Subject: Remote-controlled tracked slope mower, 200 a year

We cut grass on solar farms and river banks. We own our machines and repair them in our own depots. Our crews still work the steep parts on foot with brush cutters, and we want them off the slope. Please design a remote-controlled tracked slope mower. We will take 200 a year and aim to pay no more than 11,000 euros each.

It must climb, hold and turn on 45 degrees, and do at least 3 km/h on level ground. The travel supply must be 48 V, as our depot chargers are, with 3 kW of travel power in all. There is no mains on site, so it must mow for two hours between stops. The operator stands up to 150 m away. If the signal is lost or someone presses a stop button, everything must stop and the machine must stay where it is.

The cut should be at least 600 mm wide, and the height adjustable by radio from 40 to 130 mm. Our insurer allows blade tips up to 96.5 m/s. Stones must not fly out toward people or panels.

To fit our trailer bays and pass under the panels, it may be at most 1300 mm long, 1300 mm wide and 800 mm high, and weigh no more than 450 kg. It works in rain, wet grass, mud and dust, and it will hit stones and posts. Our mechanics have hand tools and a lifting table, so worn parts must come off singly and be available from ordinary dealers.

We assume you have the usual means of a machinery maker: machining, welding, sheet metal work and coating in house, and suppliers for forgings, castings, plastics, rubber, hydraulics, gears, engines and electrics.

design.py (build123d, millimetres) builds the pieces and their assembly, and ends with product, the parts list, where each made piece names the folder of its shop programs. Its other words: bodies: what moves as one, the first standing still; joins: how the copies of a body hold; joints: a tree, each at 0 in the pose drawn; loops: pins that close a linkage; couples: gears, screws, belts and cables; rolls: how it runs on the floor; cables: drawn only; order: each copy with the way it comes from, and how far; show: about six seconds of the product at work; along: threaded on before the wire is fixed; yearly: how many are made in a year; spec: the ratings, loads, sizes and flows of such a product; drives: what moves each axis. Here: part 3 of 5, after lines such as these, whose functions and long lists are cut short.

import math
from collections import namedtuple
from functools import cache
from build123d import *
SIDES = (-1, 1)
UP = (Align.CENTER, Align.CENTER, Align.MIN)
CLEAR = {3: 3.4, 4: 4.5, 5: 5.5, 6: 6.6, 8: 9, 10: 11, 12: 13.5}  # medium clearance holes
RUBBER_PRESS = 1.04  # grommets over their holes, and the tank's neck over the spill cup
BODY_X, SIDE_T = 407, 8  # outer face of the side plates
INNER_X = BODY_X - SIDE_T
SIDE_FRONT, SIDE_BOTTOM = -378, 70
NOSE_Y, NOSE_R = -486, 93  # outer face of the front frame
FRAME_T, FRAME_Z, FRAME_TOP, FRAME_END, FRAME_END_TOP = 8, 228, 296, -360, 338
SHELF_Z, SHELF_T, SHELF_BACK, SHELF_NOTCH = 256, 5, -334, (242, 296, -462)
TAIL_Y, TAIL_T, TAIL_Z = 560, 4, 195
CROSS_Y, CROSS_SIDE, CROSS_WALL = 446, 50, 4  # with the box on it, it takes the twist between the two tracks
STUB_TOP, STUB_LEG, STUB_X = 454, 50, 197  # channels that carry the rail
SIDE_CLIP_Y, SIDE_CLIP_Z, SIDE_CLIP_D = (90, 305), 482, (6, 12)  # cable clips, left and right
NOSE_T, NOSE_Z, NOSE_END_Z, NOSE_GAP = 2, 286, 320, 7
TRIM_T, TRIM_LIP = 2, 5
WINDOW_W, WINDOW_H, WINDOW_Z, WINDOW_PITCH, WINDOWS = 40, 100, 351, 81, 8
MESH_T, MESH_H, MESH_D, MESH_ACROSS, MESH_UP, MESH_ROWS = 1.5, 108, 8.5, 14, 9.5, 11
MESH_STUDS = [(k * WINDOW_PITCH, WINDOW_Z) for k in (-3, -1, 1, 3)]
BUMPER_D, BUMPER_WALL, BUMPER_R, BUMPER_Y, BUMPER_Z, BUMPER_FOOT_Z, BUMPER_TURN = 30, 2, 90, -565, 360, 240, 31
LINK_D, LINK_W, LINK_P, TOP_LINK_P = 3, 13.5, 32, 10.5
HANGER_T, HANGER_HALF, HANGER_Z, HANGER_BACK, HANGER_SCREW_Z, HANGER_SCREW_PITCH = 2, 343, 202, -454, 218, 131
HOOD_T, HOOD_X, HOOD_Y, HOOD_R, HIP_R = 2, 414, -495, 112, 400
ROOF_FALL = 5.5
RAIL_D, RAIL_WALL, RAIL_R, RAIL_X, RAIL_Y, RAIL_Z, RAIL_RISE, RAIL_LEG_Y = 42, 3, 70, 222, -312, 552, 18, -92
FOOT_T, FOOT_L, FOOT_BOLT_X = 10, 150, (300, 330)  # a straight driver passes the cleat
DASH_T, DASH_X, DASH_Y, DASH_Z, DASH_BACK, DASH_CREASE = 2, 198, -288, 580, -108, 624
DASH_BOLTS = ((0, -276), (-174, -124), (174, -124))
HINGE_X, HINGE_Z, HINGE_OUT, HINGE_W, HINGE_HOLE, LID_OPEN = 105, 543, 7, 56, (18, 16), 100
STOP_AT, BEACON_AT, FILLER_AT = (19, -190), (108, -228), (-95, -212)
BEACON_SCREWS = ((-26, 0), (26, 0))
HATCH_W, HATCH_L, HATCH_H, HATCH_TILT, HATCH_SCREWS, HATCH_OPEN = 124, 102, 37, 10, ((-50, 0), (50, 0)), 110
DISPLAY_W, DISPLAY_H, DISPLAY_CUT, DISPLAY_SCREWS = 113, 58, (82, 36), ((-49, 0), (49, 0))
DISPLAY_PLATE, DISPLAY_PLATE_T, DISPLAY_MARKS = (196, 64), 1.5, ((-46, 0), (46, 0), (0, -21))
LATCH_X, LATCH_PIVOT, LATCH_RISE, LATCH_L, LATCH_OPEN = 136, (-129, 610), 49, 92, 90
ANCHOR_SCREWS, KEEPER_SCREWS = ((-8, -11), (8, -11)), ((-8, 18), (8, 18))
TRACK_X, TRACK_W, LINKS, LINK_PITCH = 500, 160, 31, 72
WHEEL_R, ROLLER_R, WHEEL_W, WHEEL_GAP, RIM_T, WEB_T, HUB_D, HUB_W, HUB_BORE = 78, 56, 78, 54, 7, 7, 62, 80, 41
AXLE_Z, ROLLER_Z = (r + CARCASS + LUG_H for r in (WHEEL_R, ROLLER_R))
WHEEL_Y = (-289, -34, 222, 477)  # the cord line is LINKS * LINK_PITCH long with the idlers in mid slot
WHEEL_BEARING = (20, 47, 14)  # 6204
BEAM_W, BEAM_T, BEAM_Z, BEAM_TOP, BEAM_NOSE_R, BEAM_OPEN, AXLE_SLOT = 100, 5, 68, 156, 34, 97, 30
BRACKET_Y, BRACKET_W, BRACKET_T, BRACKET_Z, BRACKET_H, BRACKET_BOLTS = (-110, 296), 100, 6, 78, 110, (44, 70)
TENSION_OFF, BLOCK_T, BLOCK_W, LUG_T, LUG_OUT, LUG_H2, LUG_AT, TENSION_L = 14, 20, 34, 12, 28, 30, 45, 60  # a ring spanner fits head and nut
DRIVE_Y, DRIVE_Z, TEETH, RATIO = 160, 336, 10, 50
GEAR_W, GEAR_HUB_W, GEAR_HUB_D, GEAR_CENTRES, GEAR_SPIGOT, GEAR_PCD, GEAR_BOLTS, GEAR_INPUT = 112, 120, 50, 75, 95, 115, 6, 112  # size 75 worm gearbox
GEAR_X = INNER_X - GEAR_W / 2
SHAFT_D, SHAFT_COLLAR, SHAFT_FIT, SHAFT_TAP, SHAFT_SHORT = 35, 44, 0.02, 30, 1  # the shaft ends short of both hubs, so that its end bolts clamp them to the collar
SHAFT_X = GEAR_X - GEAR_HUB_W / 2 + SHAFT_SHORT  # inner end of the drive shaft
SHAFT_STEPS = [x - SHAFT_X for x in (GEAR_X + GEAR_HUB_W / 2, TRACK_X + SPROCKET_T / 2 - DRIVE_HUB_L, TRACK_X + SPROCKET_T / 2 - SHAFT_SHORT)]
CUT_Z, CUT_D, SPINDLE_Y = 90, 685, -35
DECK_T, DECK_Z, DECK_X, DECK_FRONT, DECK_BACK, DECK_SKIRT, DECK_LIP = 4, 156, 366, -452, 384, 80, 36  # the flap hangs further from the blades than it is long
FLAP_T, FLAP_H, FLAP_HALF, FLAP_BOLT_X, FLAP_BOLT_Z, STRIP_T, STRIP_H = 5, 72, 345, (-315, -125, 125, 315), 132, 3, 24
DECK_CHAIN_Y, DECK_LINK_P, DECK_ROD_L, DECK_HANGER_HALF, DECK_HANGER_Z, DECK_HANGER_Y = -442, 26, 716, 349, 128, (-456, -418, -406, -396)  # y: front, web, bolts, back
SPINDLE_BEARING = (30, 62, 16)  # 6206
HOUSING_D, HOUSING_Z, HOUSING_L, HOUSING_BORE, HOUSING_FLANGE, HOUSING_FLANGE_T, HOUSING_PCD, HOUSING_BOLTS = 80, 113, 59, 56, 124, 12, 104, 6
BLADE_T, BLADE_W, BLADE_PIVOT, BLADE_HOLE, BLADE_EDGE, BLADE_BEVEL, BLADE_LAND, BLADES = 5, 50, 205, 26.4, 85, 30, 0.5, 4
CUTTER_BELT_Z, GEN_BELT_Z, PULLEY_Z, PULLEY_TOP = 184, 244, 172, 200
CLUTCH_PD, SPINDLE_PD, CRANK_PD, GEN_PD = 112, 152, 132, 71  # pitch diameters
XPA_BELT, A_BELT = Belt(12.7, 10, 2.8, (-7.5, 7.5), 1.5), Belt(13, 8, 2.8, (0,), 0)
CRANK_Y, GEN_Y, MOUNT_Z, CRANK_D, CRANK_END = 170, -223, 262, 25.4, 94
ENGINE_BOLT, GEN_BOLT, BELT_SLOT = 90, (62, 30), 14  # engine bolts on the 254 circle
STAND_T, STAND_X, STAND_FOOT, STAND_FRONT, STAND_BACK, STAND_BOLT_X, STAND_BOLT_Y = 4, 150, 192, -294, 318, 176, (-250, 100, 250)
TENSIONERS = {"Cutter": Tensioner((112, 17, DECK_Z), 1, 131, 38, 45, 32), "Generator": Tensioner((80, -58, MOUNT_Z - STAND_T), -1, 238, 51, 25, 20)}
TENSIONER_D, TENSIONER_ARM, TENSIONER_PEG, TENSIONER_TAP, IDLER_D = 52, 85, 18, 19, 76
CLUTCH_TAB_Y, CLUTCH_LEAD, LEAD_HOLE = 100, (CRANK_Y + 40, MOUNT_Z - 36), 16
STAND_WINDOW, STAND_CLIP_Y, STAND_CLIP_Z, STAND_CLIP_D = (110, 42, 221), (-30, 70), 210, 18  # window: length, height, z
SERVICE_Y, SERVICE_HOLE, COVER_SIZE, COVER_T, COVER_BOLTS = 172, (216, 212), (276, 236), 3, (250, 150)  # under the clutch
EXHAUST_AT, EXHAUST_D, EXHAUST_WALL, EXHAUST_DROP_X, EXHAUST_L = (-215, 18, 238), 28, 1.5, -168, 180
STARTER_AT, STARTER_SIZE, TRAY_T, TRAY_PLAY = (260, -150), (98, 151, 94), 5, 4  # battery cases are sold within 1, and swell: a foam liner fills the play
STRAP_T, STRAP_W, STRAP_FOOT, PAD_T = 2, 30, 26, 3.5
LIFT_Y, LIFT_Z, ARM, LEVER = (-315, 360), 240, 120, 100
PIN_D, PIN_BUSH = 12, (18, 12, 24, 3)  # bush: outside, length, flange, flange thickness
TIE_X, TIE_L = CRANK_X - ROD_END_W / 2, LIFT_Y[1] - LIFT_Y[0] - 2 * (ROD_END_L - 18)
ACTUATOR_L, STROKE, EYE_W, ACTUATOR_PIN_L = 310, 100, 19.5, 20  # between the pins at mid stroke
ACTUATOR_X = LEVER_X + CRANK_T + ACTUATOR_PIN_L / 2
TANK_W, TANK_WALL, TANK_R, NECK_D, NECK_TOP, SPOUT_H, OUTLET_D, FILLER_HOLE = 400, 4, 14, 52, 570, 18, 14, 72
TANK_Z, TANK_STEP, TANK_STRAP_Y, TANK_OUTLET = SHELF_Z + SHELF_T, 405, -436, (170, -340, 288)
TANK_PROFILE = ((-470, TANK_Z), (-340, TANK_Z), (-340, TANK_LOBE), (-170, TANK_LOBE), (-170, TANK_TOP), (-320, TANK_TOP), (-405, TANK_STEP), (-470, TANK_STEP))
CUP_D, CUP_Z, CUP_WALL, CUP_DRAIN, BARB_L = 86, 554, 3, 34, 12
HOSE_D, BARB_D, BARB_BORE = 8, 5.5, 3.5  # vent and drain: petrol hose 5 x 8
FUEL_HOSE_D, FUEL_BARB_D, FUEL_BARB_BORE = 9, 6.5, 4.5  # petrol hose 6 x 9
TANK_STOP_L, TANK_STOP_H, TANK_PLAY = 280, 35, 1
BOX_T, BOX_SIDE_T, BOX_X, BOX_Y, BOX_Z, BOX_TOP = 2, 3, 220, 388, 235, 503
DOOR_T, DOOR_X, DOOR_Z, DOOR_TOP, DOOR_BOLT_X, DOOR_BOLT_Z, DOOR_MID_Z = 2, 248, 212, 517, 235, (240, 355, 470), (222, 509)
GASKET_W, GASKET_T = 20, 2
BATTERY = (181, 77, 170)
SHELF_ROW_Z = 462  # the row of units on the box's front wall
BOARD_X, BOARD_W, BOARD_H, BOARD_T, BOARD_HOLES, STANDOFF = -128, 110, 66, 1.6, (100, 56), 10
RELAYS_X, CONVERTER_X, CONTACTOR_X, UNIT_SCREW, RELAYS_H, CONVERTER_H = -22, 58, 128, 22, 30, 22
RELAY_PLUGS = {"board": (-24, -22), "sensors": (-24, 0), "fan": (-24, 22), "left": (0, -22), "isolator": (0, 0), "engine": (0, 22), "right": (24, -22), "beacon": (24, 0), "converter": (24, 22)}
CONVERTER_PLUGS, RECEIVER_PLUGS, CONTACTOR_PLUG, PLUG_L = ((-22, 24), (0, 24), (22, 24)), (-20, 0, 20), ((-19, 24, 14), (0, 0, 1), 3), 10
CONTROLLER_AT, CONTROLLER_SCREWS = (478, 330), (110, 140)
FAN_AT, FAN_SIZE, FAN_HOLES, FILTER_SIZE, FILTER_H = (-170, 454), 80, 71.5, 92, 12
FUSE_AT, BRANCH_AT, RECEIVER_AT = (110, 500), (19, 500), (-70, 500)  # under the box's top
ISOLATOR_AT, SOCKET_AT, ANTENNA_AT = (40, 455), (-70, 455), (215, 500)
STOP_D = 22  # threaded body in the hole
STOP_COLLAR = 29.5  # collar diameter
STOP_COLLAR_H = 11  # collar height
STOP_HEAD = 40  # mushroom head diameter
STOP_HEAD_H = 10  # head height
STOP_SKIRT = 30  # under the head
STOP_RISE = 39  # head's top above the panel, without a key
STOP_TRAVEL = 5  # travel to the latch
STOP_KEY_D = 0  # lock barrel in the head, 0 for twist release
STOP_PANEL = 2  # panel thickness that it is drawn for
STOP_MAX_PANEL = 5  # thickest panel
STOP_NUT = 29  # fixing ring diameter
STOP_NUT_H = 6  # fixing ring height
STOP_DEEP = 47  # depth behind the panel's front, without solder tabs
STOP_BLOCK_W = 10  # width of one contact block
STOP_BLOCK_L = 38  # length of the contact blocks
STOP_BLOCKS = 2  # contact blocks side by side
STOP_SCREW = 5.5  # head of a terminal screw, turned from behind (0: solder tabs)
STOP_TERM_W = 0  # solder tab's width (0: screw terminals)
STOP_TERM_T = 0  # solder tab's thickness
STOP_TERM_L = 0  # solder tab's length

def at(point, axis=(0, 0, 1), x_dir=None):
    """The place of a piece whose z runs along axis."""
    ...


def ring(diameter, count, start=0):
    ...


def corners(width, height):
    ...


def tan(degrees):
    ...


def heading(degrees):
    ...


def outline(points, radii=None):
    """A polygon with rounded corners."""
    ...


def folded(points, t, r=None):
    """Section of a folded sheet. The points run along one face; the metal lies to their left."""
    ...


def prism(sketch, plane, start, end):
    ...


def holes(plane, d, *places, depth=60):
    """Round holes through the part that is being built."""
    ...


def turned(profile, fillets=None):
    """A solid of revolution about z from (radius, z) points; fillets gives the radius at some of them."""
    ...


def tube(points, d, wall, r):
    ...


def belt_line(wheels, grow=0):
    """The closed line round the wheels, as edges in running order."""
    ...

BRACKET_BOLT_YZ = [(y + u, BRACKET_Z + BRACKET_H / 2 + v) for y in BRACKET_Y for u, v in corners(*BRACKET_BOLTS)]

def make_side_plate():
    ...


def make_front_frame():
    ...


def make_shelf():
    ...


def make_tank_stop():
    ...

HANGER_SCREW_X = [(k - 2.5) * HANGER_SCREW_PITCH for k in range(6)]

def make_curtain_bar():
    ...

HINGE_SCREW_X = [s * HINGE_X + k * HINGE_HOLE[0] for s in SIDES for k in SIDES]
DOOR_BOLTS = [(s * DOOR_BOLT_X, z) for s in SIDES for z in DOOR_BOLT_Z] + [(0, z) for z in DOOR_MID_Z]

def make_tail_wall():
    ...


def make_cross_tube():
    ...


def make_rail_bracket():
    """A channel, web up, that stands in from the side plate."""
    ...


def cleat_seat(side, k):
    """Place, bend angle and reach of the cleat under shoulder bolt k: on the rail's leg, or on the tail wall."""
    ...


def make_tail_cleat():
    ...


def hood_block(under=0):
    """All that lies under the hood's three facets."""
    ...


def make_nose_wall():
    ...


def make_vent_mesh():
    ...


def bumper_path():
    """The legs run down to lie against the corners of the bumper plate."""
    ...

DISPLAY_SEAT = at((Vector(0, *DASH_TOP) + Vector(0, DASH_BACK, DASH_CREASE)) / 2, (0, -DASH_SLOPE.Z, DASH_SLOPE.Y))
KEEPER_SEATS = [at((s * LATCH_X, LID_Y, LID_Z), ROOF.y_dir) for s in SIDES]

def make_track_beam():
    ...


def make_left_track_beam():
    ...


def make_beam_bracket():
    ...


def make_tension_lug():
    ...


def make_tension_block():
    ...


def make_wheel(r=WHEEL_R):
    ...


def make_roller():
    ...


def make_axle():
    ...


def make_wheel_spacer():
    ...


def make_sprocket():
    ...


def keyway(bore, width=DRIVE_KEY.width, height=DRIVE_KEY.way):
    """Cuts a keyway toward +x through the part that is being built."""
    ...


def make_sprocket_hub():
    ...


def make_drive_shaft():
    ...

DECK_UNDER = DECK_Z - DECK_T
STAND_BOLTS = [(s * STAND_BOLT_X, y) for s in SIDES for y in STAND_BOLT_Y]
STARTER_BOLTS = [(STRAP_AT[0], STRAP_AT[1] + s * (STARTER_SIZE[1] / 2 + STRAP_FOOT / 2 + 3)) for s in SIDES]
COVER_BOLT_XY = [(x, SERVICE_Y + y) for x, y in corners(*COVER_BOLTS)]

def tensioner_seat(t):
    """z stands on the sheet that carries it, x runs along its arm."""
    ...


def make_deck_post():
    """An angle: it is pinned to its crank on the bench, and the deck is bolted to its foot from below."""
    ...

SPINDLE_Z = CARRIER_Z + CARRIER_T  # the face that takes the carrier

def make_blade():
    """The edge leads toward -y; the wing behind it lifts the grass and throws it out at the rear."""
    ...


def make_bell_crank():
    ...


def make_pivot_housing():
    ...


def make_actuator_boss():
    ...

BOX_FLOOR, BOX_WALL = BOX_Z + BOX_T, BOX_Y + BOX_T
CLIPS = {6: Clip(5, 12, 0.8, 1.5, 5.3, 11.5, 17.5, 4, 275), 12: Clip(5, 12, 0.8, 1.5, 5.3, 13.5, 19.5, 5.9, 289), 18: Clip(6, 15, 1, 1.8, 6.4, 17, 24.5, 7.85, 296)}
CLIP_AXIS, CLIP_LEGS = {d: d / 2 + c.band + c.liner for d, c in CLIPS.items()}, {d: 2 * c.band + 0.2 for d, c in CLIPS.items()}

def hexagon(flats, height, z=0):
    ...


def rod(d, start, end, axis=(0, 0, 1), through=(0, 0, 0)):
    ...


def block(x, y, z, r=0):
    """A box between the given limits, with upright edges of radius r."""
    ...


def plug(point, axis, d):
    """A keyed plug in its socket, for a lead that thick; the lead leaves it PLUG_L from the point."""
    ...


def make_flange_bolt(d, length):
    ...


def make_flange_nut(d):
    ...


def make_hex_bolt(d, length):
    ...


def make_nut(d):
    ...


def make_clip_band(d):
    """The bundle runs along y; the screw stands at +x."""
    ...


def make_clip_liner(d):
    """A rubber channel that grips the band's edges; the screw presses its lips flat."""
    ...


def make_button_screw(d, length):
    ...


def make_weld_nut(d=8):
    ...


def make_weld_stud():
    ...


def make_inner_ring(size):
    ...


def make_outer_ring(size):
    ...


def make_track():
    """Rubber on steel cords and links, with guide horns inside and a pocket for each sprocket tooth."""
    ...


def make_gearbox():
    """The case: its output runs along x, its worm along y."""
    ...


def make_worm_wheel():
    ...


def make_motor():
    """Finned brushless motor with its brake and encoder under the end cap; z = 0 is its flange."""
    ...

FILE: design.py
def make_actuator_rod():
    """z = 0 is the front pin."""
    with BuildPart() as p:
        add([rod(20, 65 + STROKE / 2 - ACTUATOR_L, -20), rod(24, -EYE_W / 2, EYE_W / 2, (1, 0, 0)), block((-7, 7), (-7, 7), (-22, 0))])
        add(rod(PIN_D + 0.04, -20, 20, (1, 0, 0)), mode=Mode.SUBTRACT)
    return p.part


# ---------------------------------------------------------------- bought: engine, clutch, generator, belts

CRANK_KEY_W, FAN_Z = 6.35, 286
ENGINE_PLUGS = {name: ((176, 72 + y, 44 + z), (1, 0, 0), d) for name, y, z, d in (("harness", 10, 12, 9), ("clutch", 10, -16, 5), ("starter", -12, -8, 7), ("valve", -12, 16, 4))}
GENERATOR_PLUG = ((70, 0, 28), (1, 0, 0), 9)


def make_engine():
    """Crankcase, finned cylinder, head, starter, filter and carburettor; z = 0 is the mounting face, the cylinder points to -y."""
    y = (0, 1, 0)
    with BuildPart() as p:
        add([block((-112, 112), (-112, 128), (0, 24), 30), block((-120, 120), (-105, 135), (24, 184), 60), block((-126, 126), (-110, 141), (62, 72), 64), rod(70, -3, 0)])
        add([rod(112, -245, -100, y, (0, 0, 112))] + [block((-72, 72), (v, v + 4), (44, 180)) for v in range(-240, -110, 12)])
        add([block((-70, 70), (-272, -244), (48, 176), 6), prism(outline([(-54, 58), (54, 58), (54, 166), (-54, 166)], 16), Plane.XZ, 272, 302)])
        add([rod(70, 62, 184, through=(-122, 66, 0)), rod(68, 110, 176, (1, 0, 0), (0, 72, 44)), rod(20, 100, 250, through=(136, 88, 0)), block((110, 140), (74, 102), (100, 124))])
        add([rod(38, 60, 150, (1, 0, 0), (0, -228, 96)), rod(46, 48, 129, through=(126, -228, 0)), rod(32, -100, -60, (1, 0, 0), (0, -225, 80)), rod(18, -110, -60, (1, 0, 0), (0, -258, 150))])
        add([plug(*place) for place in ENGINE_PLUGS.values()])
        add([rod(35.2, -3, 184), rod(90, 40, 150)] + [rod(10, 0, 24, through=(u, v, 0)) for u, v in corners(2 * ENGINE_BOLT, 2 * ENGINE_BOLT)], mode=Mode.SUBTRACT)
    return p.part


def make_engine_cowl():
    """Blower housing with its fan screen, and the air cleaner."""
    with BuildPart() as p:
        for z, r, front, half in ((184, 148, -256, 86), (232, 148, -254, 84), (FAN_Z, 134, -130, 62)):
            with BuildSketch(Plane.XY.offset(z)):
                add(Face(Wire(belt_line([(0, 0, r), (26 - half, front + 26, 26), (half - 26, front + 26, 26)]))))
        loft(ruled=True)
        add([turned([(0, FAN_Z), (122, FAN_Z), (118, FAN_Z + 14), (104, FAN_Z + 20), (0, FAN_Z + 20)]), block((100, 182), (-250, -112), (129, 232), 20)])
        add([turned([(r, FAN_Z + 12), (r + 7, FAN_Z + 12), (r + 7, FAN_Z + 22), (r, FAN_Z + 22)]) for r in range(26, 100, 12)], mode=Mode.SUBTRACT)
        add([rod(236, 184, 270), rod(21, 180, 252, through=(136, 88, 0))], mode=Mode.SUBTRACT)
    return p.part


def make_muffler():
    x, y, z = Vector(EXHAUST_AT) - Vector(0, CRANK_Y, MOUNT_Z)
    elbow = [(EXHAUST_DROP_X, y, 56), (EXHAUST_DROP_X, y, z), (x, y, z)]
    with BuildPart() as p:
        add([block((-186, -100), (-250, -112), (26, 134), 26), tube(elbow, EXHAUST_D, 0, 35)])
        add(tube(elbow, EXHAUST_D - 2 * EXHAUST_WALL, 0, 35), mode=Mode.SUBTRACT)
    return p.part


def make_crankshaft():
    """SAE 1 inch shaft with its key, tapped 7/16-20; crank web and flywheel inside."""
    with BuildPart() as p:
        add([rod(CRANK_D - 0.02, -CRANK_END, 0), rod(35, -7, 200), rod(88, 40.2, 149.8), rod(226, 196, 262), block((0, CRANK_D / 2 + 2.8), (-CRANK_KEY_W / 2 + 0.01, CRANK_KEY_W / 2 - 0.01), (4 - CRANK_END, -9))])
        add(rod(11.11, -CRANK_END, 36 - CRANK_END), mode=Mode.SUBTRACT)
    return p.part


def make_crank_bolt():
    with BuildPart() as p:
        add([rod(11.11, -32, 0), rod(38, 0, 3), hexagon(16, 7, 3)])
    return p.part


def vees(belt, top, depth, z=0):
    """The flanks of a belt's ribs or of their grooves, from below to above."""
    half = belt.width / 2
    foot = half - depth * tan(19)
    return [point for rib in belt.ribs for point in ((top, z + rib - half), (top - depth, z + rib - foot), (top - depth, z + rib + foot), (top, z + rib + half))]


def groove(pitch_d, belt, z=0):
    """The rim of a V-pulley, from below its grooves to above them."""
    top = pitch_d / 2 + belt.over
    flanks = vees(belt, top, belt.height + 2, z)
    return [(top, flanks[0][1] - 2.5), *flanks, (top, flanks[-1][1] + 2.5)]


def make_pulley(pitch_d, belt, bore, hub, key):
    """z = 0 is the belt's plane; hub is its two faces."""
    rim, r = groove(pitch_d, belt), min(bore / 2 + 11, pitch_d / 2 - 13)
    inner = max(pitch_d / 2 - belt.height - 6, r + 1)
    with BuildPart() as p:
        add(turned([(bore / 2, hub[0]), (min(r, 19), hub[0]), (min(r, 19), hub[0] + 1), (r + 0.5, hub[0] + 1), (r + 0.5, -4), (inner, -4), (inner, rim[0][1]), *rim, (inner, rim[-1][1]), (inner, 4), (r, 4), (r, hub[1]), (bore / 2, hub[1])]))
        keyway(bore, *key)
    return p.part


CLUTCH_TOP, CLUTCH_BOTTOM, FIELD_Z = GEN_BELT_Z - 10, MOUNT_Z - CRANK_END - 1, 212


def make_clutch_rotor():
    """Rotor, armature, brake and pulley, in the deck's heights."""
    rim = groove(CLUTCH_PD, XPA_BELT, CUTTER_BELT_Z)
    with BuildPart() as p:
        add(turned([(CRANK_D / 2, CLUTCH_BOTTOM), (20, CLUTCH_BOTTOM), (20, rim[0][1]), *rim, (72, rim[-1][1] + 3), (72, FIELD_Z - 0.2), (20, FIELD_Z - 0.2), (20, CLUTCH_TOP - 3.8), (24, CLUTCH_TOP - 3.8), (24, CLUTCH_TOP), (CRANK_D / 2, CLUTCH_TOP)]))
        keyway(CRANK_D, CRANK_KEY_W, 3)
    return p.part


def make_clutch_field():
    """Its tab stands in a slot of the engine stand."""
    with BuildPart() as p:
        add([rod(140, FIELD_Z, CLUTCH_TOP - 4), block((-10, 10), (60, CLUTCH_TAB_Y + 2), (CLUTCH_TOP - 8, CLUTCH_TOP - 4)), block((-10, 10), (CLUTCH_TAB_Y - 2, CLUTCH_TAB_Y + 2), (CLUTCH_TOP - 8, MOUNT_Z - 0.5))])
        holes(Plane.XY.offset(FIELD_Z), 40.2, (0, 0))
    return p.part


GEN_H = 92


def make_generator():
    with BuildPart() as p:
        add([block((-76, 76), (-44, 44), (0, 14), 10), turned([(0, 0), (66, 0), (72, 16), (72, GEN_H - 14), (60, GEN_H), (0, GEN_H)])])
        with PolarLocations(72, 20):
            add(block((-5, 2), (-3, 3), (22, GEN_H - 20)), mode=Mode.SUBTRACT)
        add(plug(*GENERATOR_PLUG))
        add([rod(25.2, 0, GEN_H - 6), rod(90, 20, GEN_H - 22)] + [rod(8, 0, 14, through=(u, v, 0)) for u, v in corners(2 * GEN_BOLT[0], 2 * GEN_BOLT[1])], mode=Mode.SUBTRACT)
    return p.part


def make_generator_rotor():
    """With its pulley, as sold."""
    z = GEN_BELT_Z - MOUNT_Z
    with BuildPart() as p:
        add([turned([(0, z - 9), *groove(GEN_PD, A_BELT, z), (12.5, z + 9), (12.5, GEN_H - 6.2), (0, GEN_H - 6.2)]), rod(89, 20.2, GEN_H - 22.2), hexagon(24, 8, z - 17)])
    return p.part


def make_v_belt(belt, first, second, tensioner):
    """Round two pulleys, each (y, pitch diameter), with the tensioner's idler on its back between them."""
    idler, back = Vector(tensioner.foot) + heading(tensioner.angle) * TENSIONER_ARM, belt.over + belt.band
    edges, flanks = belt_line([(0, first[0], first[1] / 2), (idler.X, idler.Y, -IDLER_D / 2 - back), (0, second[0], second[1] / 2)]), vees(belt, belt.over, belt.height)
    with BuildPart() as p:
        with BuildSketch(Plane(origin=edges[0] @ 0, x_dir=(edges[0] % 0).cross(Vector(0, 0, 1)), z_dir=edges[0] % 0)):
            add(outline(flanks + [(back, flanks[-1][1]), (back, flanks[0][1])] * bool(belt.band)))
        sweep(path=Wire(edges))
    return p.part


def make_tensioner_base(t):
    """It holds the spring and the arm's bearing; a peg keeps it from turning."""
    with BuildPart() as p:
        add([rod(TENSIONER_D, 0, t.height), rod(8.6, -3.5, 0, through=(-TENSIONER_PEG, 0, 0))])
        add([rod(10, 0, TENSIONER_TAP), rod(20.1, t.height - 4, t.height)], mode=Mode.SUBTRACT)
    return p.part


def make_tensioner_arm(t):
    """A spanner on its hexagon swings it back."""
    with BuildPart() as p:
        add(prism(Face(Wire(belt_line([(0, 0, TENSIONER_D / 2 - 2), (TENSIONER_ARM, 0, 13)]))), Plane.XY, t.height + 0.2, t.height + 8))
        add([rod(20, t.height - 3.8, t.height + 1), hexagon(17, 6, t.height + 8), rod(17, t.height - t.width, t.height + 1, through=(TENSIONER_ARM, 0, 0)), rod(24, t.height - t.width - 1, t.height - t.width + 3, through=(TENSIONER_ARM, 0, 0))])
    return p.part


def make_idler(t):
    top, low = t.height - 1, t.height - t.width - 1
    with BuildPart() as p:
        add(turned([(8.55, low + 4.2), (22, low + 4.2), (22, low + 8), (IDLER_D / 2 - 3, low + 8), (IDLER_D / 2 - 3, low), (IDLER_D / 2, low), (IDLER_D / 2, top), (8.55, top)]))
    return p.part


# ---------------------------------------------------------------- bought: fittings and electrics

def make_chain(link_p=LINK_P, twists=(22, -30, 22)):
    """One strand: a short link on the rod and long ones below it, each a little twisted. z = 0 is the top of the rod."""
    def link(pitch, top, angle):
        r = (LINK_W - LINK_D) / 2
        edges = belt_line([(0, top + LINK_D / 2 - r, r), (0, top - pitch - LINK_D / 2 + r, r)])
        path = Wire([Plane(origin=(0, 0, 0), x_dir=heading(angle), z_dir=heading(angle - 90)) * e for e in edges])
        return Solid.sweep(Face(Wire.make_circle(LINK_D / 2, Plane(origin=path @ 0, z_dir=path % 0))), path)
    with BuildPart() as p:
        add([link(TOP_LINK_P, 0, 90)] + [link(link_p - 0.8, -0.8 - TOP_LINK_P - k * link_p, angle) for k, angle in enumerate(twists)])
    return p.part


def make_edge_trim():
    """It runs along the nose wall's upper edge and round both corners; the hood lies on it."""
    corner = lambda out: outline([(-INNER_X - out, 0), (-INNER_X - out, NOSE_Y - out), (INNER_X + out, NOSE_Y - out), (INNER_X + out, 0)], [0, NOSE_R + out, NOSE_R + out, 0])
    with BuildPart() as p:
        with BuildSketch():
            add(corner(NOSE_T + TRIM_T))
            add(corner(NOSE_T), mode=Mode.SUBTRACT)
            split(bisect_by=Plane.XZ.offset(-SIDE_FRONT), keep=Keep.TOP)
        extrude(amount=600, dir=(0, 0, 1))
        add(hood_block(HOOD_T), mode=Mode.INTERSECT)
        add(hood_block(NOSE_GAP + TRIM_LIP), mode=Mode.SUBTRACT)
        split(bisect_by=Plane.XY.offset(NOSE_END_Z))
    return p.part


def make_tube_cap():
    r, inside = BUMPER_D / 2, BUMPER_D / 2 - BUMPER_WALL
    with BuildPart() as p:
        add(turned([(0, 6), (inside, 6), (inside, 0), (r, 0), (r, 8), (0, 8)], {(inside, 6): 5.5, (r, 8): 7.5}))
    return p.part

def tapped_block(size, screws, d, r=3, depth=10):
    """A unit's case, standing on z = 0, with tapped holes in its base."""
    with BuildPart(mode=Mode.PRIVATE) as p:
        add(block((-size[0] / 2, size[0] / 2), (-size[1] / 2, size[1] / 2), (0, size[2]), r))
        add([rod(d, 0, depth, through=(u, v, 0)) for u, v in screws], mode=Mode.SUBTRACT)
    return p.part


GUARD_T = 2


def make_stop_guard():
    with BuildPart() as p:
        add(turned([(11.15, 0), (37, 0), (37, 44), (34.5, 44), (34.5, GUARD_T), (11.15, GUARD_T)]))
        add(prism(outline([(-40, 12), (-16, 12), (4, 38), (30, 45), (-40, 45)]), Plane.YZ, -40, 40), mode=Mode.SUBTRACT)
    return p.part


def make_stop_body():
    with BuildPart() as body:
        Cylinder(STOP_COLLAR / 2, STOP_COLLAR_H, align=(Align.CENTER, Align.CENTER, Align.MIN))
        fillet(body.edges().group_by(Axis.Z)[-1], 1.2)
        Cylinder(STOP_D / 2, STOP_MAX_PANEL + STOP_NUT_H + 2, rotation=(180, 0, 0), align=(Align.CENTER, Align.CENTER, Align.MIN))
        with Locations((0, 0, STOP_COLLAR_H)):
            Cylinder(0.41 * STOP_D + 0.15, 2 * STOP_TRAVEL + 2, mode=Mode.SUBTRACT)  # the head's stem slides here
    return body.part


def make_stop_head():
    with BuildPart() as head:
        with Locations((0, 0, STOP_RISE - STOP_HEAD_H / 2)):
            Cylinder(STOP_HEAD / 2, STOP_HEAD_H)
        fillet(head.edges().group_by(Axis.Z)[-1], 0.4 * STOP_HEAD_H)
        fillet(head.edges().group_by(Axis.Z)[0], 1.5)
        add(rod(STOP_SKIRT, STOP_COLLAR_H + STOP_TRAVEL + 0.2, STOP_RISE - STOP_HEAD_H))
        with Locations((0, 0, STOP_COLLAR_H - 0.8)):
            Cylinder(0.41 * STOP_D, STOP_RISE - STOP_COLLAR_H - 2, align=(Align.CENTER, Align.CENTER, Align.MIN))
        if STOP_KEY_D:
            with Locations((0, 0, STOP_RISE - 1)):
                Cylinder(STOP_KEY_D / 2, 5, align=(Align.CENTER, Align.CENTER, Align.MIN))
            with Locations((0, 0, STOP_RISE + 4)):
                Box(2, 0.55 * STOP_KEY_D, 6, mode=Mode.SUBTRACT)  # keyway
        else:
            with BuildSketch(Plane.XY.offset(STOP_RISE)):  # arrows that show the way to turn
                for a in (0, 120, 240):
                    SlotArc(CenterArc((0, 0), 0.19 * STOP_HEAD, a, 60), 0.035 * STOP_HEAD)
                    with Locations(Location((0.19 * STOP_HEAD * math.cos(math.radians(a)), 0.19 * STOP_HEAD * math.sin(math.radians(a)), 0), (0, 0, a + 30))):
                        RegularPolygon(0.07 * STOP_HEAD, 3)
            extrude(amount=-0.7, mode=Mode.SUBTRACT)
    return head.part


def make_stop_nut():
    with BuildPart() as nut:
        with Locations((0, 0, -STOP_PANEL - STOP_NUT_H / 2)):
            Cylinder(STOP_NUT / 2, STOP_NUT_H)
            with PolarLocations(STOP_NUT / 2, 12):
                Cylinder(0.05 * STOP_NUT, STOP_NUT_H, mode=Mode.SUBTRACT)
            Cylinder(STOP_D / 2, STOP_NUT_H, mode=Mode.SUBTRACT)
    return nut.part


def make_stop_contacts():
    top = -STOP_MAX_PANEL - STOP_NUT_H - 2
    with BuildPart() as contacts:
        with Locations((0, 0, top - 3)):
            Box(STOP_COLLAR, STOP_COLLAR, 6)  # coupling on the body's end
        fillet(contacts.edges().filter_by(Axis.Z), 2)
        with Locations((0, 0, (top - 6 - STOP_DEEP) / 2)):
            with GridLocations(STOP_BLOCK_W, 0, STOP_BLOCKS, 1):
                Box(STOP_BLOCK_W - 0.3, STOP_BLOCK_L, STOP_DEEP + top - 6)
        if STOP_SCREW:
            with GridLocations(STOP_BLOCK_W, STOP_BLOCK_L, STOP_BLOCKS, 2):
                with Locations((0, 0, 8 - STOP_DEEP)):
                    Box(4.5, 12, 4.5, mode=Mode.SUBTRACT)  # the wire goes in at the block's end
            with GridLocations(STOP_BLOCK_W, STOP_BLOCK_L - 10, STOP_BLOCKS, 2):
                with Locations((0, 0, -STOP_DEEP)):
                    Cylinder(STOP_SCREW / 2 + 0.5, 6, mode=Mode.SUBTRACT)
                with Locations((0, 0, 2.2 - STOP_DEEP)):
                    Cylinder(STOP_SCREW / 2, 2.4)  # terminal screw, sunk
                with Locations((0, 0, 1 - STOP_DEEP)):
                    Box(STOP_SCREW, 1, 1.6, mode=Mode.SUBTRACT)
        else:
            with Locations((0, 0, -STOP_DEEP - STOP_TERM_L / 2)):
                with GridLocations(STOP_BLOCK_W, STOP_BLOCK_L - 1.6 * STOP_TERM_W, STOP_BLOCKS, 2):
                    Box(STOP_TERM_W, STOP_TERM_T, STOP_TERM_L)
    return contacts.part


def make_beacon_base():
    """With its wire cage."""
    hoops = ((44, 28), (41, 54), (28, 66))
    with BuildPart() as p:
        add([turned([(0, 0), (47, 0), (47, 5), (40, 5), (40, 12), (0, 12)])] + [Pos(0, 0, z) * Solid.make_torus(r, 1.1) for r, z in hoops])
        with PolarLocations(0, 8, 5):
            add(prism(folded([(45, 4), (45, 28), (41.8, 54.5), (37, 65), (28, 67)], 1.6, 3), Plane.XZ, -0.7, 0.7))
        add([rod(5, 0, 10, through=(u, v, 0)) for u, v in BEACON_SCREWS], mode=Mode.SUBTRACT)
    return p.part


def make_beacon_lens():
    flutes = [(r - 0.1 * z, z) for k in range(4) for r, z in ((40.5, 14 + 10 * k), (40, 19 + 10 * k))]
    with BuildPart() as p:
        add(turned([(0, 12), (38, 12), *flutes, (34.5, 56), (32, 60), (26, 62), (0, 63)]))
    return p.part


def make_display():
    with BuildPart() as p:
        add([block((-DISPLAY_W / 2, DISPLAY_W / 2), (-DISPLAY_H / 2, DISPLAY_H / 2), (0, 6), 4), block((1 - DISPLAY_CUT[0] / 2, DISPLAY_CUT[0] / 2 - 1), (1 - DISPLAY_CUT[1] / 2, DISPLAY_CUT[1] / 2 - 1), (-16, 0), 2)])
        chamfer(p.edges().group_by(Axis.Z)[-1], 1.5)
        add([block((-41, 41), (-16, 16), (6, 7), 2)] + [rod(3.5, 6, 6.8, through=(u, v, 0)) for u, v in DISPLAY_MARKS])  # the window's rim and the bezel's screw heads
        add([block((-39, 39), (-14, 14), (3, 7), 1)] + [rod(4, 0, 4.8, through=(u, v, 0)) for u, v in DISPLAY_SCREWS], mode=Mode.SUBTRACT)
    return p.part


def make_display_glass():
    with BuildPart() as p:
        add(block((-39, 39), (-14, 14), (3, 4.5), 1))
    return p.part


HATCH_PIN = (0, HATCH_L / 2 - 6, HATCH_H - 5)


def hatch_top(y):
    return HATCH_H - (HATCH_L / 2 - y) * tan(HATCH_TILT)


def make_hatch_frame():
    w, h = HATCH_W / 2, HATCH_L / 2
    with BuildPart() as p:
        add(prism(outline([(-h, 0), (h, 0), (h, hatch_top(h)), (-h, hatch_top(-h))], [0, 0, 3, 3]), Plane.YZ, -w, w))
        add([block((-43, 43), (-38, 37), (3, 50), 8), rod(FILLER_HOLE, 0, 5), prism(outline([(5 - h, hatch_top(5 - h) - 4), (h - 13, hatch_top(h - 13) - 4), (h - 13, HATCH_H - 11), (h - 2, HATCH_H - 11), (h - 2, 50), (5 - h, 50)]), Plane.YZ, 8 - w, w - 8),
             rod(4.1, 2 - w, w - 2, (1, 0, 0), HATCH_PIN)] + [rod(5, 0, 10, through=(u, v, 0)) for u, v in HATCH_SCREWS], mode=Mode.SUBTRACT)
        with Locations(Pos(HATCH_PIN) * Rot(-HATCH_OPEN, 0, 0) * Pos(-Vector(HATCH_PIN))):  # the open flap lies on the rear wall
            add(prism(outline([(-h, hatch_top(-h)), (h, hatch_top(h)), (h, hatch_top(h) - 8), (-h, hatch_top(-h) - 8)]), Plane.YZ, 8 - w, w - 8), mode=Mode.SUBTRACT)
    return p.part


def make_hatch_flap():
    w, h = HATCH_W / 2 - 8.3, HATCH_L / 2
    with BuildPart() as p:
        add([prism(outline([(6 - h, hatch_top(6 - h) - 4), (h - 8, hatch_top(h - 8) - 4), (h - 8, hatch_top(h - 8)), (6 - h, hatch_top(6 - h))]), Plane.YZ, -w, w), rod(7, -w, w, (1, 0, 0), HATCH_PIN), rod(4, -w - 6, w + 6, (1, 0, 0), HATCH_PIN)])
        add(prism(outline([(y, hatch_top(y) + z) for y, z in ((14 - h, -1), (6 - h, -1), (6 - h, 0.5), (-9 - h, 2), (-9 - h, 4.5), (8 - h, 3))]), Plane.YZ, -18, 18))  # finger lip
    return p.part


def make_filler_spout():
    """Spin-welded into the tank's neck."""
    bore = NECK_D / 2 - TANK_WALL
    with BuildPart() as p:
        add(turned([(bore - 3, -8), (bore, -8), (bore, 0), (NECK_D / 2, 0), (NECK_D / 2, SPOUT_H), (bore - 3, SPOUT_H)]))
    return p.part


def make_filler_cap():
    with BuildPart() as p:
        add(turned([(NECK_D / 2, -8), (NECK_D / 2 + 4, -8), (NECK_D / 2 + 4, 5), (0, 5), (0, 0), (NECK_D / 2, 0)]))
        with PolarLocations(NECK_D / 2 + 4, 12):
            add(rod(5, -8, 4))
        add(block((-27, 27), (-4, 4), (5, 14), 3))  # grip
    return p.part


TAP_L, TAP_PLUG, VENT_BARB = 44, ((0, -36, 17), (0, -1, 0), 4), (30, 0, 9)


def make_fuel_tap():
    """The valve's coil stands toward -y."""
    with BuildPart() as p:
        add([rod(OUTLET_D, -8, 0), rod(20, 0, 5), block((-11, 11), (-11, 11), (5, 29), 3), rod(FUEL_BARB_D, 29, TAP_L), rod(20, 11, 36, (0, -1, 0), (0, 0, 17)), plug(*TAP_PLUG)])
        holes(Plane.XY, FUEL_BARB_BORE, (0, 0))
    return p.part


def make_vent_valve():
    """Its float hangs in the tank."""
    x, _, z = VENT_BARB
    with BuildPart() as p:
        add([rod(OUTLET_D, -28, 0), rod(26, 0, z + 6), rod(BARB_D, 0, x, (1, 0, 0), (0, 0, z))])
        add([rod(5, -28, z + 3), rod(BARB_BORE, 0, x, (1, 0, 0), (0, 0, z))], mode=Mode.SUBTRACT)
    return p.part


def make_spill_cup():
    """It grips the tank's neck and lies against the dash, so that spilt fuel leaves by its hose; z = 0 is its underside."""
    neck, r, h = NECK_D / 2 / RUBBER_PRESS, CUP_D / 2, DASH_Z - DASH_T - CUP_Z
    with BuildPart() as p:
        add([turned([(neck, -10), (neck + CUP_WALL, -10), (neck + CUP_WALL, 0), (r, 0), (r, h), (r - CUP_WALL, h), (r - CUP_WALL, CUP_WALL), (neck, CUP_WALL)]), rod(BARB_D, -BARB_L, 0, through=(CUP_DRAIN, 0, 0))])
        holes(Plane.XY, BARB_BORE, (CUP_DRAIN, 0))
    return p.part


ANCHOR_OUT = DASH_BACK - LATCH_PIVOT[0]


def make_latch_anchor():
    """z = 0 is the dash; the pin is part of it."""
    with BuildPart() as p:
        add(block((-15, 15), (-17, -5), (0, 7), 2))
        add([prism(outline([(-17, 0), (4, 0), (7, ANCHOR_OUT + 7), (-9, ANCHOR_OUT + 7)], [0, 0, 5, 5]), Plane.YZ, x, x + 3) for x in (-15, 12)] + [rod(5, -15, 15, (1, 0, 0), (0, 0, ANCHOR_OUT))])
        add([rod(8, 15, 17.5, (s, 0, 0), (0, 0, ANCHOR_OUT)) for s in SIDES])  # the pin's heads
        add([rod(4, 0, 6.5, through=(u, v, 0)) for u, v in ANCHOR_SCREWS], mode=Mode.SUBTRACT)
    return p.part


def make_latch_strap():
    """Rubber: eye, tapering strap, ball and T-handle, along y."""
    with BuildPart() as p:
        add([rod(14, -11.8, 11.8, (1, 0, 0)), prism(outline([(-11, 0), (11, 0), (8, LATCH_L - 26), (4, LATCH_L - 18), (4, LATCH_L + 16), (-4, LATCH_L + 16), (-4, LATCH_L - 18), (-8, LATCH_L - 26)]), Plane.XY, -4, 4)])
        add([rod(13, -10, 10, (1, 0, 0), (0, LATCH_L + 1, 0)), block((-11, 11), (0, 30), (-4, 6)), rod(14, -4, 7, through=(0, LATCH_L + 12, 0))])
        add(prism(outline([(-8, LATCH_L + 9), (8, LATCH_L + 9), (19, LATCH_L + 13), (18, LATCH_L + 20), (-18, LATCH_L + 20), (-19, LATCH_L + 13)], 2), Plane.XY, -5, 5))
        add(prism(outline([(-8, 33), (8, 33), (6.5, LATCH_L - 27), (-6.5, LATCH_L - 27)], 1), Plane.XY, 3, 4), mode=Mode.SUBTRACT)  # a sunk panel
        add(rod(5.1, -15, 15, (1, 0, 0)), mode=Mode.SUBTRACT)
    return p.part


def make_latch_keeper():
    """A fork that stands out over the lid's front edge, under the strap's ball."""
    way = heading(LATCH_RISE + ROOF_FALL)
    ball = Plane(KEEPER_SEATS[1]).to_local_coords(Vector(LATCH_X, *LATCH_PIVOT) + Vector(0, *tuple(heading(LATCH_RISE))[:2]) * (LATCH_L + 1))
    seat, across = Vector(ball.Y, ball.Z) - way * 6.5, Vector(-way.Y, way.X)
    prong = [(24, 0), (-3, 0), (-4, -2.5), seat - way * 4 - across * 8, seat - way * 4 + across * 6, seat + across * 6, seat - across * 7.5, (-6.5, -2), (-4.5, 5), (24, 5)]
    with BuildPart() as p:
        add([prism(outline(prong), Plane.YZ, x, x + 8) for x in (-13, 5)] + [block((-13, 13), (11, 24), (0, 5))])
        add([rod(4, 0, 5, through=(u, v, 0)) for u, v in KEEPER_SCREWS], mode=Mode.SUBTRACT)
    return p.part


HINGE_LEAF = 4


def hinge_leaf(sign, knuckles):
    """x is the pin; the leaves lie on z = -HINGE_OUT."""
    with BuildPart(mode=Mode.PRIVATE) as p:
        add(block((-HINGE_W / 2, HINGE_W / 2), sorted((sign * 7.5, sign * 25)), (-HINGE_OUT, HINGE_LEAF - HINGE_OUT)))
        for a, b in knuckles:
            add([rod(13, a, b, (1, 0, 0)), block((a, b), sorted((sign * 1.5, sign * 9)), (-HINGE_OUT, HINGE_LEAF - HINGE_OUT))])
        holes(Plane.XY, CLEAR[6], *[(s * HINGE_HOLE[0], sign * HINGE_HOLE[1]) for s in SIDES])
    return p.part


def make_hinge_base():
    with BuildPart() as p:
        add([hinge_leaf(-1, ((-HINGE_W / 2, -10.2), (10.2, HINGE_W / 2))), rod(6, -HINGE_W / 2, HINGE_W / 2, (1, 0, 0))])
        stop = heading(90 - LID_OPEN)  # the lid's leaf comes to rest on this lug
        along, behind = Vector(stop.Y, stop.X), Vector(-stop.X, stop.Y)
        add(prism(outline([(-7.5, -4), (-12, -4), (-11, 5), along * 14 + behind * 3, along * 14 - behind * 3, along * 7.5 - behind * 3, along * 7.5 + behind * 3, (-7.5, 2)]), Plane.YZ, -8, 8))
    return p.part


def make_hinge_wing():
    with BuildPart() as p:
        add(hinge_leaf(1, ((-10, 10),)))
        add(rod(6.05, -11, 11, (1, 0, 0)), mode=Mode.SUBTRACT)
    return p.part


def make_battery(size, posts):
    x, y, z = (v / 2 for v in size)
    with BuildPart() as p:
        add(block((-x, x), (-y, y), (0, 2 * z), 4))
        chamfer(p.edges().group_by(Axis.Z)[-1], 1.5)
        add([rod(12, 2 * z, 2 * z + 7, through=(u, v, 0)) for u, v in posts])
    return p.part


BATTERY_POSTS, STARTER_POSTS = [(-50, 22), (50, 22)], [(-34, -55), (-34, 55)]  # minus, plus
UNIT_SCREWS = [(0, -UNIT_SCREW), (0, UNIT_SCREW)]


POWER_TERMINALS = dict(zip(("left 1", "left", "left 3", "right 1", "right", "right 3", "minus", "branch minus", "plus", "plus 2"), range(-63, 64, 14)))
CONTROL_SOCKETS = {"left": (-52, 12), "control": (0, 24), "right": (52, 12)}  # place, half width
CONTACTOR_STUDS, CONTACTOR_H, STUD_H, RECEIVER_H, FAN_T, ISOLATOR_L, SOCKET_L = (-13, 13), 66, 26, 16, 25, 40, 24


def make_controller():
    """Two channels: ten power terminals, two encoder sockets and a control socket on its top, fins on its face."""
    with BuildPart() as p:
        add([tapped_block((150, 170, 46), corners(*CONTROLLER_SCREWS), 5)] + [block((u - 2, u + 2), (-85, 85), (46, 56)) for u in range(-66, 67, 12)])
        add([block((u - 5, u + 5), (85, 97), (24, 42)) for u in POWER_TERMINALS.values()] + [block((u - w, u + w), (85, 91), (6, 16)) for u, w in CONTROL_SOCKETS.values()])
    return p.part


def make_contactor():
    with BuildPart() as p:
        add([tapped_block((50, 60, 14), UNIT_SCREWS, 5), rod(46, 14, 54)] + [rod(8, 54, CONTACTOR_H, through=(u, 0, 0)) for u in CONTACTOR_STUDS] + [plug(*CONTACTOR_PLUG)])
    return p.part


def make_converter():
    with BuildPart() as p:
        add([tapped_block((74, 70, CONVERTER_H), UNIT_SCREWS, 5)] + [block((u - 1.5, u + 1.5), (-35, 14), (CONVERTER_H, CONVERTER_H + 10)) for u in range(-32, 33, 8)])
        add([plug((u, v, CONVERTER_H), (0, 0, 1), d) for (u, v), d in zip(CONVERTER_PLUGS, (7, 5, 5))])  # output, plus and minus
    return p.part


def make_relay_box():
    with BuildPart() as p:
        add([tapped_block((76, 70, RELAYS_H), UNIT_SCREWS, 5)] + [plug((u, v, RELAYS_H), (0, 0, 1), 8) for u, v in RELAY_PLUGS.values()])
    return p.part


MAIN_STUDS, BRANCH_STUDS = (-31, 31), (-34, -17, 0, 17, 34)


def make_fuse_holder(studs):
    with BuildPart() as p:
        add([tapped_block((30, 84, 14), UNIT_SCREWS, 5), block((-11, 11), (-20, 20), (14, 20), 2)] + [rod(8, 14, STUD_H, through=(0, v, 0)) for v in studs])
    return p.part


def make_receiver():
    with BuildPart() as p:
        add([tapped_block((32, 60, RECEIVER_H), UNIT_SCREWS, 5)] + [plug((0, v, RECEIVER_H), (0, 0, 1), 4) for v in RECEIVER_PLUGS])
    return p.part


def make_fan():
    with BuildPart() as p:
        add(tapped_block((FAN_SIZE, FAN_SIZE, FAN_T), corners(FAN_HOLES, FAN_HOLES), 4, 4, FAN_T))
        holes(Plane.XY, FAN_SIZE - 4, (0, 0))
        add(rod(32, 0, 22))
        with PolarLocations(0, 7):
            add(block((10, FAN_SIZE / 2 - 1.5), (-1.5, 1.5), (0, 20)))
    return p.part


def make_fan_filter():
    """A slatted cover over a foam mat."""
    h = FILTER_SIZE / 2
    with BuildPart() as p:
        add(block((-h, h), (-h, h), (0, FILTER_H), 6))
        add(rod(FAN_SIZE - 4, 0, FILTER_H - 2), mode=Mode.SUBTRACT)
        with BuildSketch(Plane.XY.offset(FILTER_H)):
            for v in range(-32, 33, 8):
                with Locations((0, v)):
                    SlotOverall(2 * math.sqrt((FAN_SIZE / 2 - 3) ** 2 - v ** 2), 5)
        extrude(amount=-2, mode=Mode.SUBTRACT)
        holes(Plane.XY, CLEAR[4], *corners(FAN_HOLES, FAN_HOLES))
    return p.part


def make_door_gasket():
    with BuildPart() as p:
        with BuildSketch(Plane.XZ):
            with Locations((0, (DOOR_Z + DOOR_TOP) / 2)):
                RectangleRounded(2 * DOOR_X, DOOR_TOP - DOOR_Z, 12)
                Rectangle(2 * (DOOR_X - GASKET_W), DOOR_TOP - DOOR_Z - 2 * GASKET_W, mode=Mode.SUBTRACT)
        extrude(amount=-GASKET_T)
        holes(Plane.XZ, CLEAR[6] + 1, *DOOR_BOLTS)
    return p.part


def make_grommet(hole, sheet, ways=()):
    """It is pierced for each cable (x, y, diameter), and closes round it."""
    r, t, lip = hole / 2 * RUBBER_PRESS, sheet / 2, hole / 16
    with BuildPart() as p:
        add(turned([(0, -t - 2), (r, -t - 2), (r + lip, -t), (r, -t), (r, t), (r + 3, t), (r + 3, t + 2), (0, t + 2)]))
        for u, v, d in ways:
            holes(Plane.XY, d + 0.2, (u, v))
    return p.part


def make_pad(length):
    with BuildPart() as p:
        Box(STRAP_W, length, PAD_T, align=UP)
    return p.part


def make_tray_liner(width, length, gap=0):
    with BuildPart() as p:
        with BuildSketch():
            RectangleRounded(width + TRAY_PLAY, length + TRAY_PLAY, 3)
            Rectangle(width, length, mode=Mode.SUBTRACT)
            if gap:
                with Locations((0, -length / 2)):
                    Rectangle(gap, 2 * TRAY_PLAY, mode=Mode.SUBTRACT)
        extrude(amount=TRAY_T)
    return p.part


def make_panel_unit(front, height, depth, handle=0):
    """An isolator or socket with an M22 neck; z = 0 is the door's face."""
    with BuildPart() as p:
        add([rod(front, 0, height), rod(22, -depth, 0)] + ([block((-24, 24), (-5, 5), (height, height + handle), 4)] if handle else []))
    return p.part


def make_antenna():
    with BuildPart() as p:
        add([turned([(0, 0), (16, 0), (16, 5), (11, 30), (0, 32)]), rod(12, -12, 0)])
    return p.part


# ---------------------------------------------------------------- assembly

X, Y, Z = Vector(1, 0, 0), Vector(0, 1, 0), Vector(0, 0, 1)
ENGINE, GENERATOR, TAP = Pos(0, CRANK_Y, MOUNT_Z), Pos(0, GEN_Y, MOUNT_Z), at(TANK_OUTLET, Y)
TRACK_SIDES = [(s, s * TRACK_X) for s in SIDES]
WHEELS = [(x, y, z) for _, x in TRACK_SIDES for y, z in zip(WHEEL_Y, (AXLE_Z, ROLLER_Z, ROLLER_Z, AXLE_Z))]
ADJUSTERS = [(x + f * BEAM_W / 2, f, y, end) for _, x in TRACK_SIDES for y, end in ((WHEEL_Y[0], -1), (WHEEL_Y[3], 1)) for f in SIDES]
CRANKS = [(s, y) for y in LIFT_Y for s in SIDES]
BLADE_XY = [(x, SPINDLE_Y + y) for x, y in ring(2 * BLADE_PIVOT, BLADES)]
LEVER_Z, ACTUATOR_Y = LIFT_Z + LEVER, LIFT_Y[0] + ACTUATOR_L
BATTERY_TOP = BOX_FLOOR + BATTERY[2]
HINGE_Y = TAIL_Y + TAIL_T + HINGE_OUT
DOOR_Y = TAIL_Y + TAIL_T + GASKET_T + DOOR_T
TANK_STOP_Y = [TANK_PROFILE[k][0] + s * (TANK_PLAY + SHELF_T / 2) for k, s in enumerate(SIDES)]
SIDE_CLIPS = [at((s * INNER_X, y, SIDE_CLIP_Z), X * -s, Y * -s) for s in SIDES for y in SIDE_CLIP_Y]
STAND_CLIPS = [at((STAND_X, y, STAND_CLIP_Z), X) for y in STAND_CLIP_Y]
MOTORS = [at((s * GEAR_X, DRIVE_Y + GEAR_INPUT, DRIVE_Z + GEAR_CENTRES), Y, x_dir) for s, x_dir in zip(SIDES, (X, Z))]  # each with its plugs toward the box
ACTUATORS = [at((s * ACTUATOR_X, ACTUATOR_Y, LEVER_Z), -Y) for s in SIDES]
RELAY_BOX, CONVERTER, CONTACTOR = (at((x, BOX_WALL, SHELF_ROW_Z), Y) for x in (RELAYS_X, CONVERTER_X, CONTACTOR_X))
MAIN_FUSE, BRANCH_FUSES, RECEIVER = (at((*place, BOX_TOP - BOX_T), -Z, Y) for place in (FUSE_AT, BRANCH_AT, RECEIVER_AT))
BOARD, CONTROLLER = at((BOARD_X, BOX_Y + STANDOFF, SHELF_ROW_Z), Y, -X), at((BOX_X, *CONTROLLER_AT), -X, -Y)
CUTTER_TENSIONER, GEN_TENSIONER = (tensioner_seat(t) for t in TENSIONERS.values())


def behind(seat, grip):
    """The far side of a joint that thick."""
    return seat * Pos(0, 0, -grip) * Rot(180, 0, 0)


def under_screw(seat, d):
    """The place of a P-clip whose screw stands on the seat."""
    return seat * Pos(0, CLIPS[d].reach, 0) * Rot(0, 0, -90)


def across(side, x, y, z):
    """On an axis across the machine, facing outward."""
    return at((side * x, y, z), X * side)


if __name__ == "__main__":
    bolt, nut, button = make_flange_bolt, make_flange_nut, make_button_screw
    bracket_bolts = [at((s * INNER_X, y, z), X * -s) for s in SIDES for y, z in BRACKET_BOLT_YZ]
    bearings = [at((x + f * HUB_W / 2, y, z), X * -f) for x, y, z in WHEELS for f in SIDES]
    shafts = [across(s, SHAFT_X, DRIVE_Y, DRIVE_Z) for s in SIDES]
    shaft_ends = [end for seat in shafts for end in (behind(seat, SHAFT_SHORT), seat * Pos(0, 0, SHAFT_STEPS[2] + SHAFT_SHORT))]
    pivots = [at((s * INNER_X, y, LIFT_Z), X * -s, Z) for s, y in CRANKS]
    rod_ends = [at((s * TIE_X, y, LEVER_Z), Y * way, X) for s in SIDES for y, way in zip(LIFT_Y, (1, -1))]
    spindle = Pos(0, SPINDLE_Y, SPINDLE_Z)
    spindle_bearings = [Pos(0, SPINDLE_Y, HOUSING_Z + z) for z in (0, HOUSING_L - SPINDLE_BEARING[2])]
    stand_bolts = [Pos(x, y, DECK_Z + STAND_T) for x, y in STAND_BOLTS]
    cover_bolts = [at((x, y, DECK_UNDER - COVER_T), -Z) for x, y in COVER_BOLT_XY]
    flap_bolts = [at((x, DECK_BACK + FLAP_T + STRIP_T, FLAP_BOLT_Z), Y) for x in FLAP_BOLT_X]
    deck_hanger_bolts = [at((x, DECK_HANGER_Y[2], DECK_UNDER - HANGER_T), -Z) for x in HANGER_SCREW_X]
    deck_chain = make_chain(DECK_LINK_P, (22, -30))
    starter_bolts = [Pos(x, y, DECK_Z + TRAY_T + STRAP_T) for x, y in STARTER_BOLTS]
    tank_bolts = [Pos(s * (TANK_W / 2 + STRAP_FOOT / 2 + 3), TANK_STRAP_Y, TANK_Z + STRAP_T) for s in SIDES]
    foot_bolts = [Pos(s * x, RAIL_LEG_Y, STUB_TOP + FOOT_T) for s in SIDES for x in FOOT_BOLT_X]
    dash_bolts = [Pos(x, y, DASH_Z) for x, y in DASH_BOLTS]
    door_bolts = [at((x, DOOR_Y, z), Y) for x, z in DOOR_BOLTS]
    hinges = [at((s * HINGE_X, HINGE_Y, HINGE_Z), Y, -X) for s in SIDES]
    hinge_screws = [at((x, TAIL_Y + TAIL_T + HINGE_LEAF, HINGE_Z + k * HINGE_HOLE[1]), Y) for k in SIDES for x in HINGE_SCREW_X]
    panel_units = [at((x, DOOR_Y, z), Y) for x, z in (ISOLATOR_AT, SOCKET_AT)]
    cutter_tensioner, gen_tensioner = TENSIONERS.values()
    display = DISPLAY_SEAT * Pos(0, 0, DISPLAY_PLATE_T)
    bumper, stop, beacon, hatch = bumper_path(), Pos(*STOP_AT, DASH_Z), Pos(*BEACON_AT, DASH_Z), Pos(*FILLER_AT, DASH_Z)
    side_plate, track, wheel, roller, axle, chain = make_side_plate(), make_track(), make_wheel(), make_roller(), make_axle(), make_chain()
    beam_bracket, lug, tension_block = make_beam_bracket(), make_tension_lug(), make_tension_block()
    gearbox, motor, sprocket, hub, shaft = make_gearbox(), make_motor(), make_sprocket(), make_sprocket_hub(), make_drive_shaft()
    crank, pivot, deck_post, blade = make_bell_crank(), make_pivot_housing(), make_deck_post(), make_blade()

    assembly = Compound(children=[
        # chassis
        *[Pos(x, 0, 0) * side_plate for x in (-BODY_X, INNER_X)],  # Side plate
        Pos() * make_front_frame(),  # Front frame-1
        Pos(0, 0, SHELF_Z) * make_shelf(),  # Shelf-1
        *[Pos(0, y, TANK_Z) * make_tank_stop() for y in TANK_STOP_Y],  # Tank stop
        Pos(0, NOSE_Y, FRAME_Z) * make_curtain_bar(),  # Curtain bar-1
        Pos(0, TAIL_Y, 0) * make_tail_wall(),  # Tail wall-1
        Pos(0, CROSS_Y, BOX_Z - CROSS_SIDE / 2) * make_cross_tube(),  # Cross tube-1
        *[at((s * STUB_X, RAIL_LEG_Y, STUB_TOP), Z, X * s) * make_rail_bracket() for s in SIDES],  # Rail bracket
        *[at((s * INNER_X, ACTUATOR_Y, LEVER_Z), X * -s) * make_actuator_boss() for s in SIDES],  # Actuator boss
        *[cleat_seat(s, 1)[0] * make_tail_cleat() for s in SIDES],  # Tail cleat
        Pos() * make_nose_wall(),  # Nose wall-1
        *[at((x, NOSE_Y, z), Y) * make_weld_stud() for x, z in MESH_STUDS],  # Mesh stud
        Pos(0, NOSE_Y, WINDOW_Z) * make_vent_mesh(),  # Vent mesh-1
        *[at((x, NOSE_Y + MESH_T, z), Y) * nut(5) for x, z in MESH_STUDS],  # Mesh nut
        Pos() * make_edge_trim(),  # Edge trim-1
        *[under_screw(seat, SIDE_CLIP_D[0]) * make_clip_band(SIDE_CLIP_D[0]) for seat in SIDE_CLIPS[:2]],  # Left cable clip
        *[under_screw(seat, SIDE_CLIP_D[0]) * make_clip_liner(SIDE_CLIP_D[0]) for seat in SIDE_CLIPS[:2]],  # Left clip liner
        *[under_screw(seat, SIDE_CLIP_D[1]) * make_clip_band(SIDE_CLIP_D[1]) for seat in SIDE_CLIPS[2:]],  # Right cable clip
        *[under_screw(seat, SIDE_CLIP_D[1]) * make_clip_liner(SIDE_CLIP_D[1]) for seat in SIDE_CLIPS[2:]],  # Right clip liner
        *[seat * Pos(0, 0, CLIP_LEGS[SIDE_CLIP_D[k // 2]]) * button(5, 10) for k, seat in enumerate(SIDE_CLIPS)],  # Clip screw, thread lock
        # running gear
        Pos(-TRACK_X, 0, 0) * make_left_track_beam(),  # Left track beam-1
        Pos(TRACK_X, 0, 0) * make_track_beam(),  # Right track beam-1
        *[at((s * BODY_X, y, BRACKET_Z), Z, X * s) * beam_bracket for s in SIDES for y in BRACKET_Y],  # Beam bracket

        *[seat * bolt(10, 25) for seat in bracket_bolts],  # Beam bolt
        *[behind(seat, SIDE_T + BRACKET_T) * make_weld_nut(10) for seat in bracket_bolts],  # Beam nut
        *[at(place, X) * wheel for place in WHEELS if place[2] == AXLE_Z],  # Wheel
        *[at(place, X) * roller for place in WHEELS if place[2] == ROLLER_Z],  # Roller
        *[at(place, X) * axle for place in WHEELS],  # Axle
        *[seat * make_inner_ring(WHEEL_BEARING) for seat in bearings],  # Wheel bearing inner ring
        *[seat * make_outer_ring(WHEEL_BEARING) for seat in bearings],  # Wheel bearing outer ring
        *[seat * Rot(180, 0, 0) * make_wheel_spacer() for seat in bearings],  # Wheel spacer
        *[at((x + f * BEAM_W / 2, y, ROLLER_Z), X * f) * bolt(12, 25) for _, x in TRACK_SIDES for y in WHEEL_Y[1:3] for f in SIDES],  # Roller bolt
        *[at((x, y, AXLE_Z), X * f) * tension_block for x, f, y, _ in ADJUSTERS],  # Tension block
        *[at((x + f * BLOCK_T, y, AXLE_Z), X * f) * make_hex_bolt(12, 45) for x, f, y, _ in ADJUSTERS],  # Idler bolt
        *[at((x + f * TENSION_OFF, y - end * LUG_AT, AXLE_Z), Y * -end, X * f) * lug for x, f, y, end in ADJUSTERS],  # Tension lug
        *[at((x + f * TENSION_OFF, y - end * (BLOCK_W / 2 + TENSION_L), AXLE_Z), Y * -end, Z) * make_hex_bolt(10, TENSION_L) for x, f, y, end in ADJUSTERS],  # Tension screw
        *[at((x + f * TENSION_OFF, y - end * LUG_AT, AXLE_Z), Y * end, Z) * make_nut(10) for x, f, y, end in ADJUSTERS],  # Tension lock nut
        *[Pos(x, 0, 0) * track for _, x in TRACK_SIDES],  # Track
        # track drives
        *[Pos(s * GEAR_X, DRIVE_Y, DRIVE_Z) * gearbox for s in SIDES],  # Gearbox
        *[at((s * GEAR_X, DRIVE_Y, DRIVE_Z), X) * make_worm_wheel() for s in SIDES],  # Worm wheel
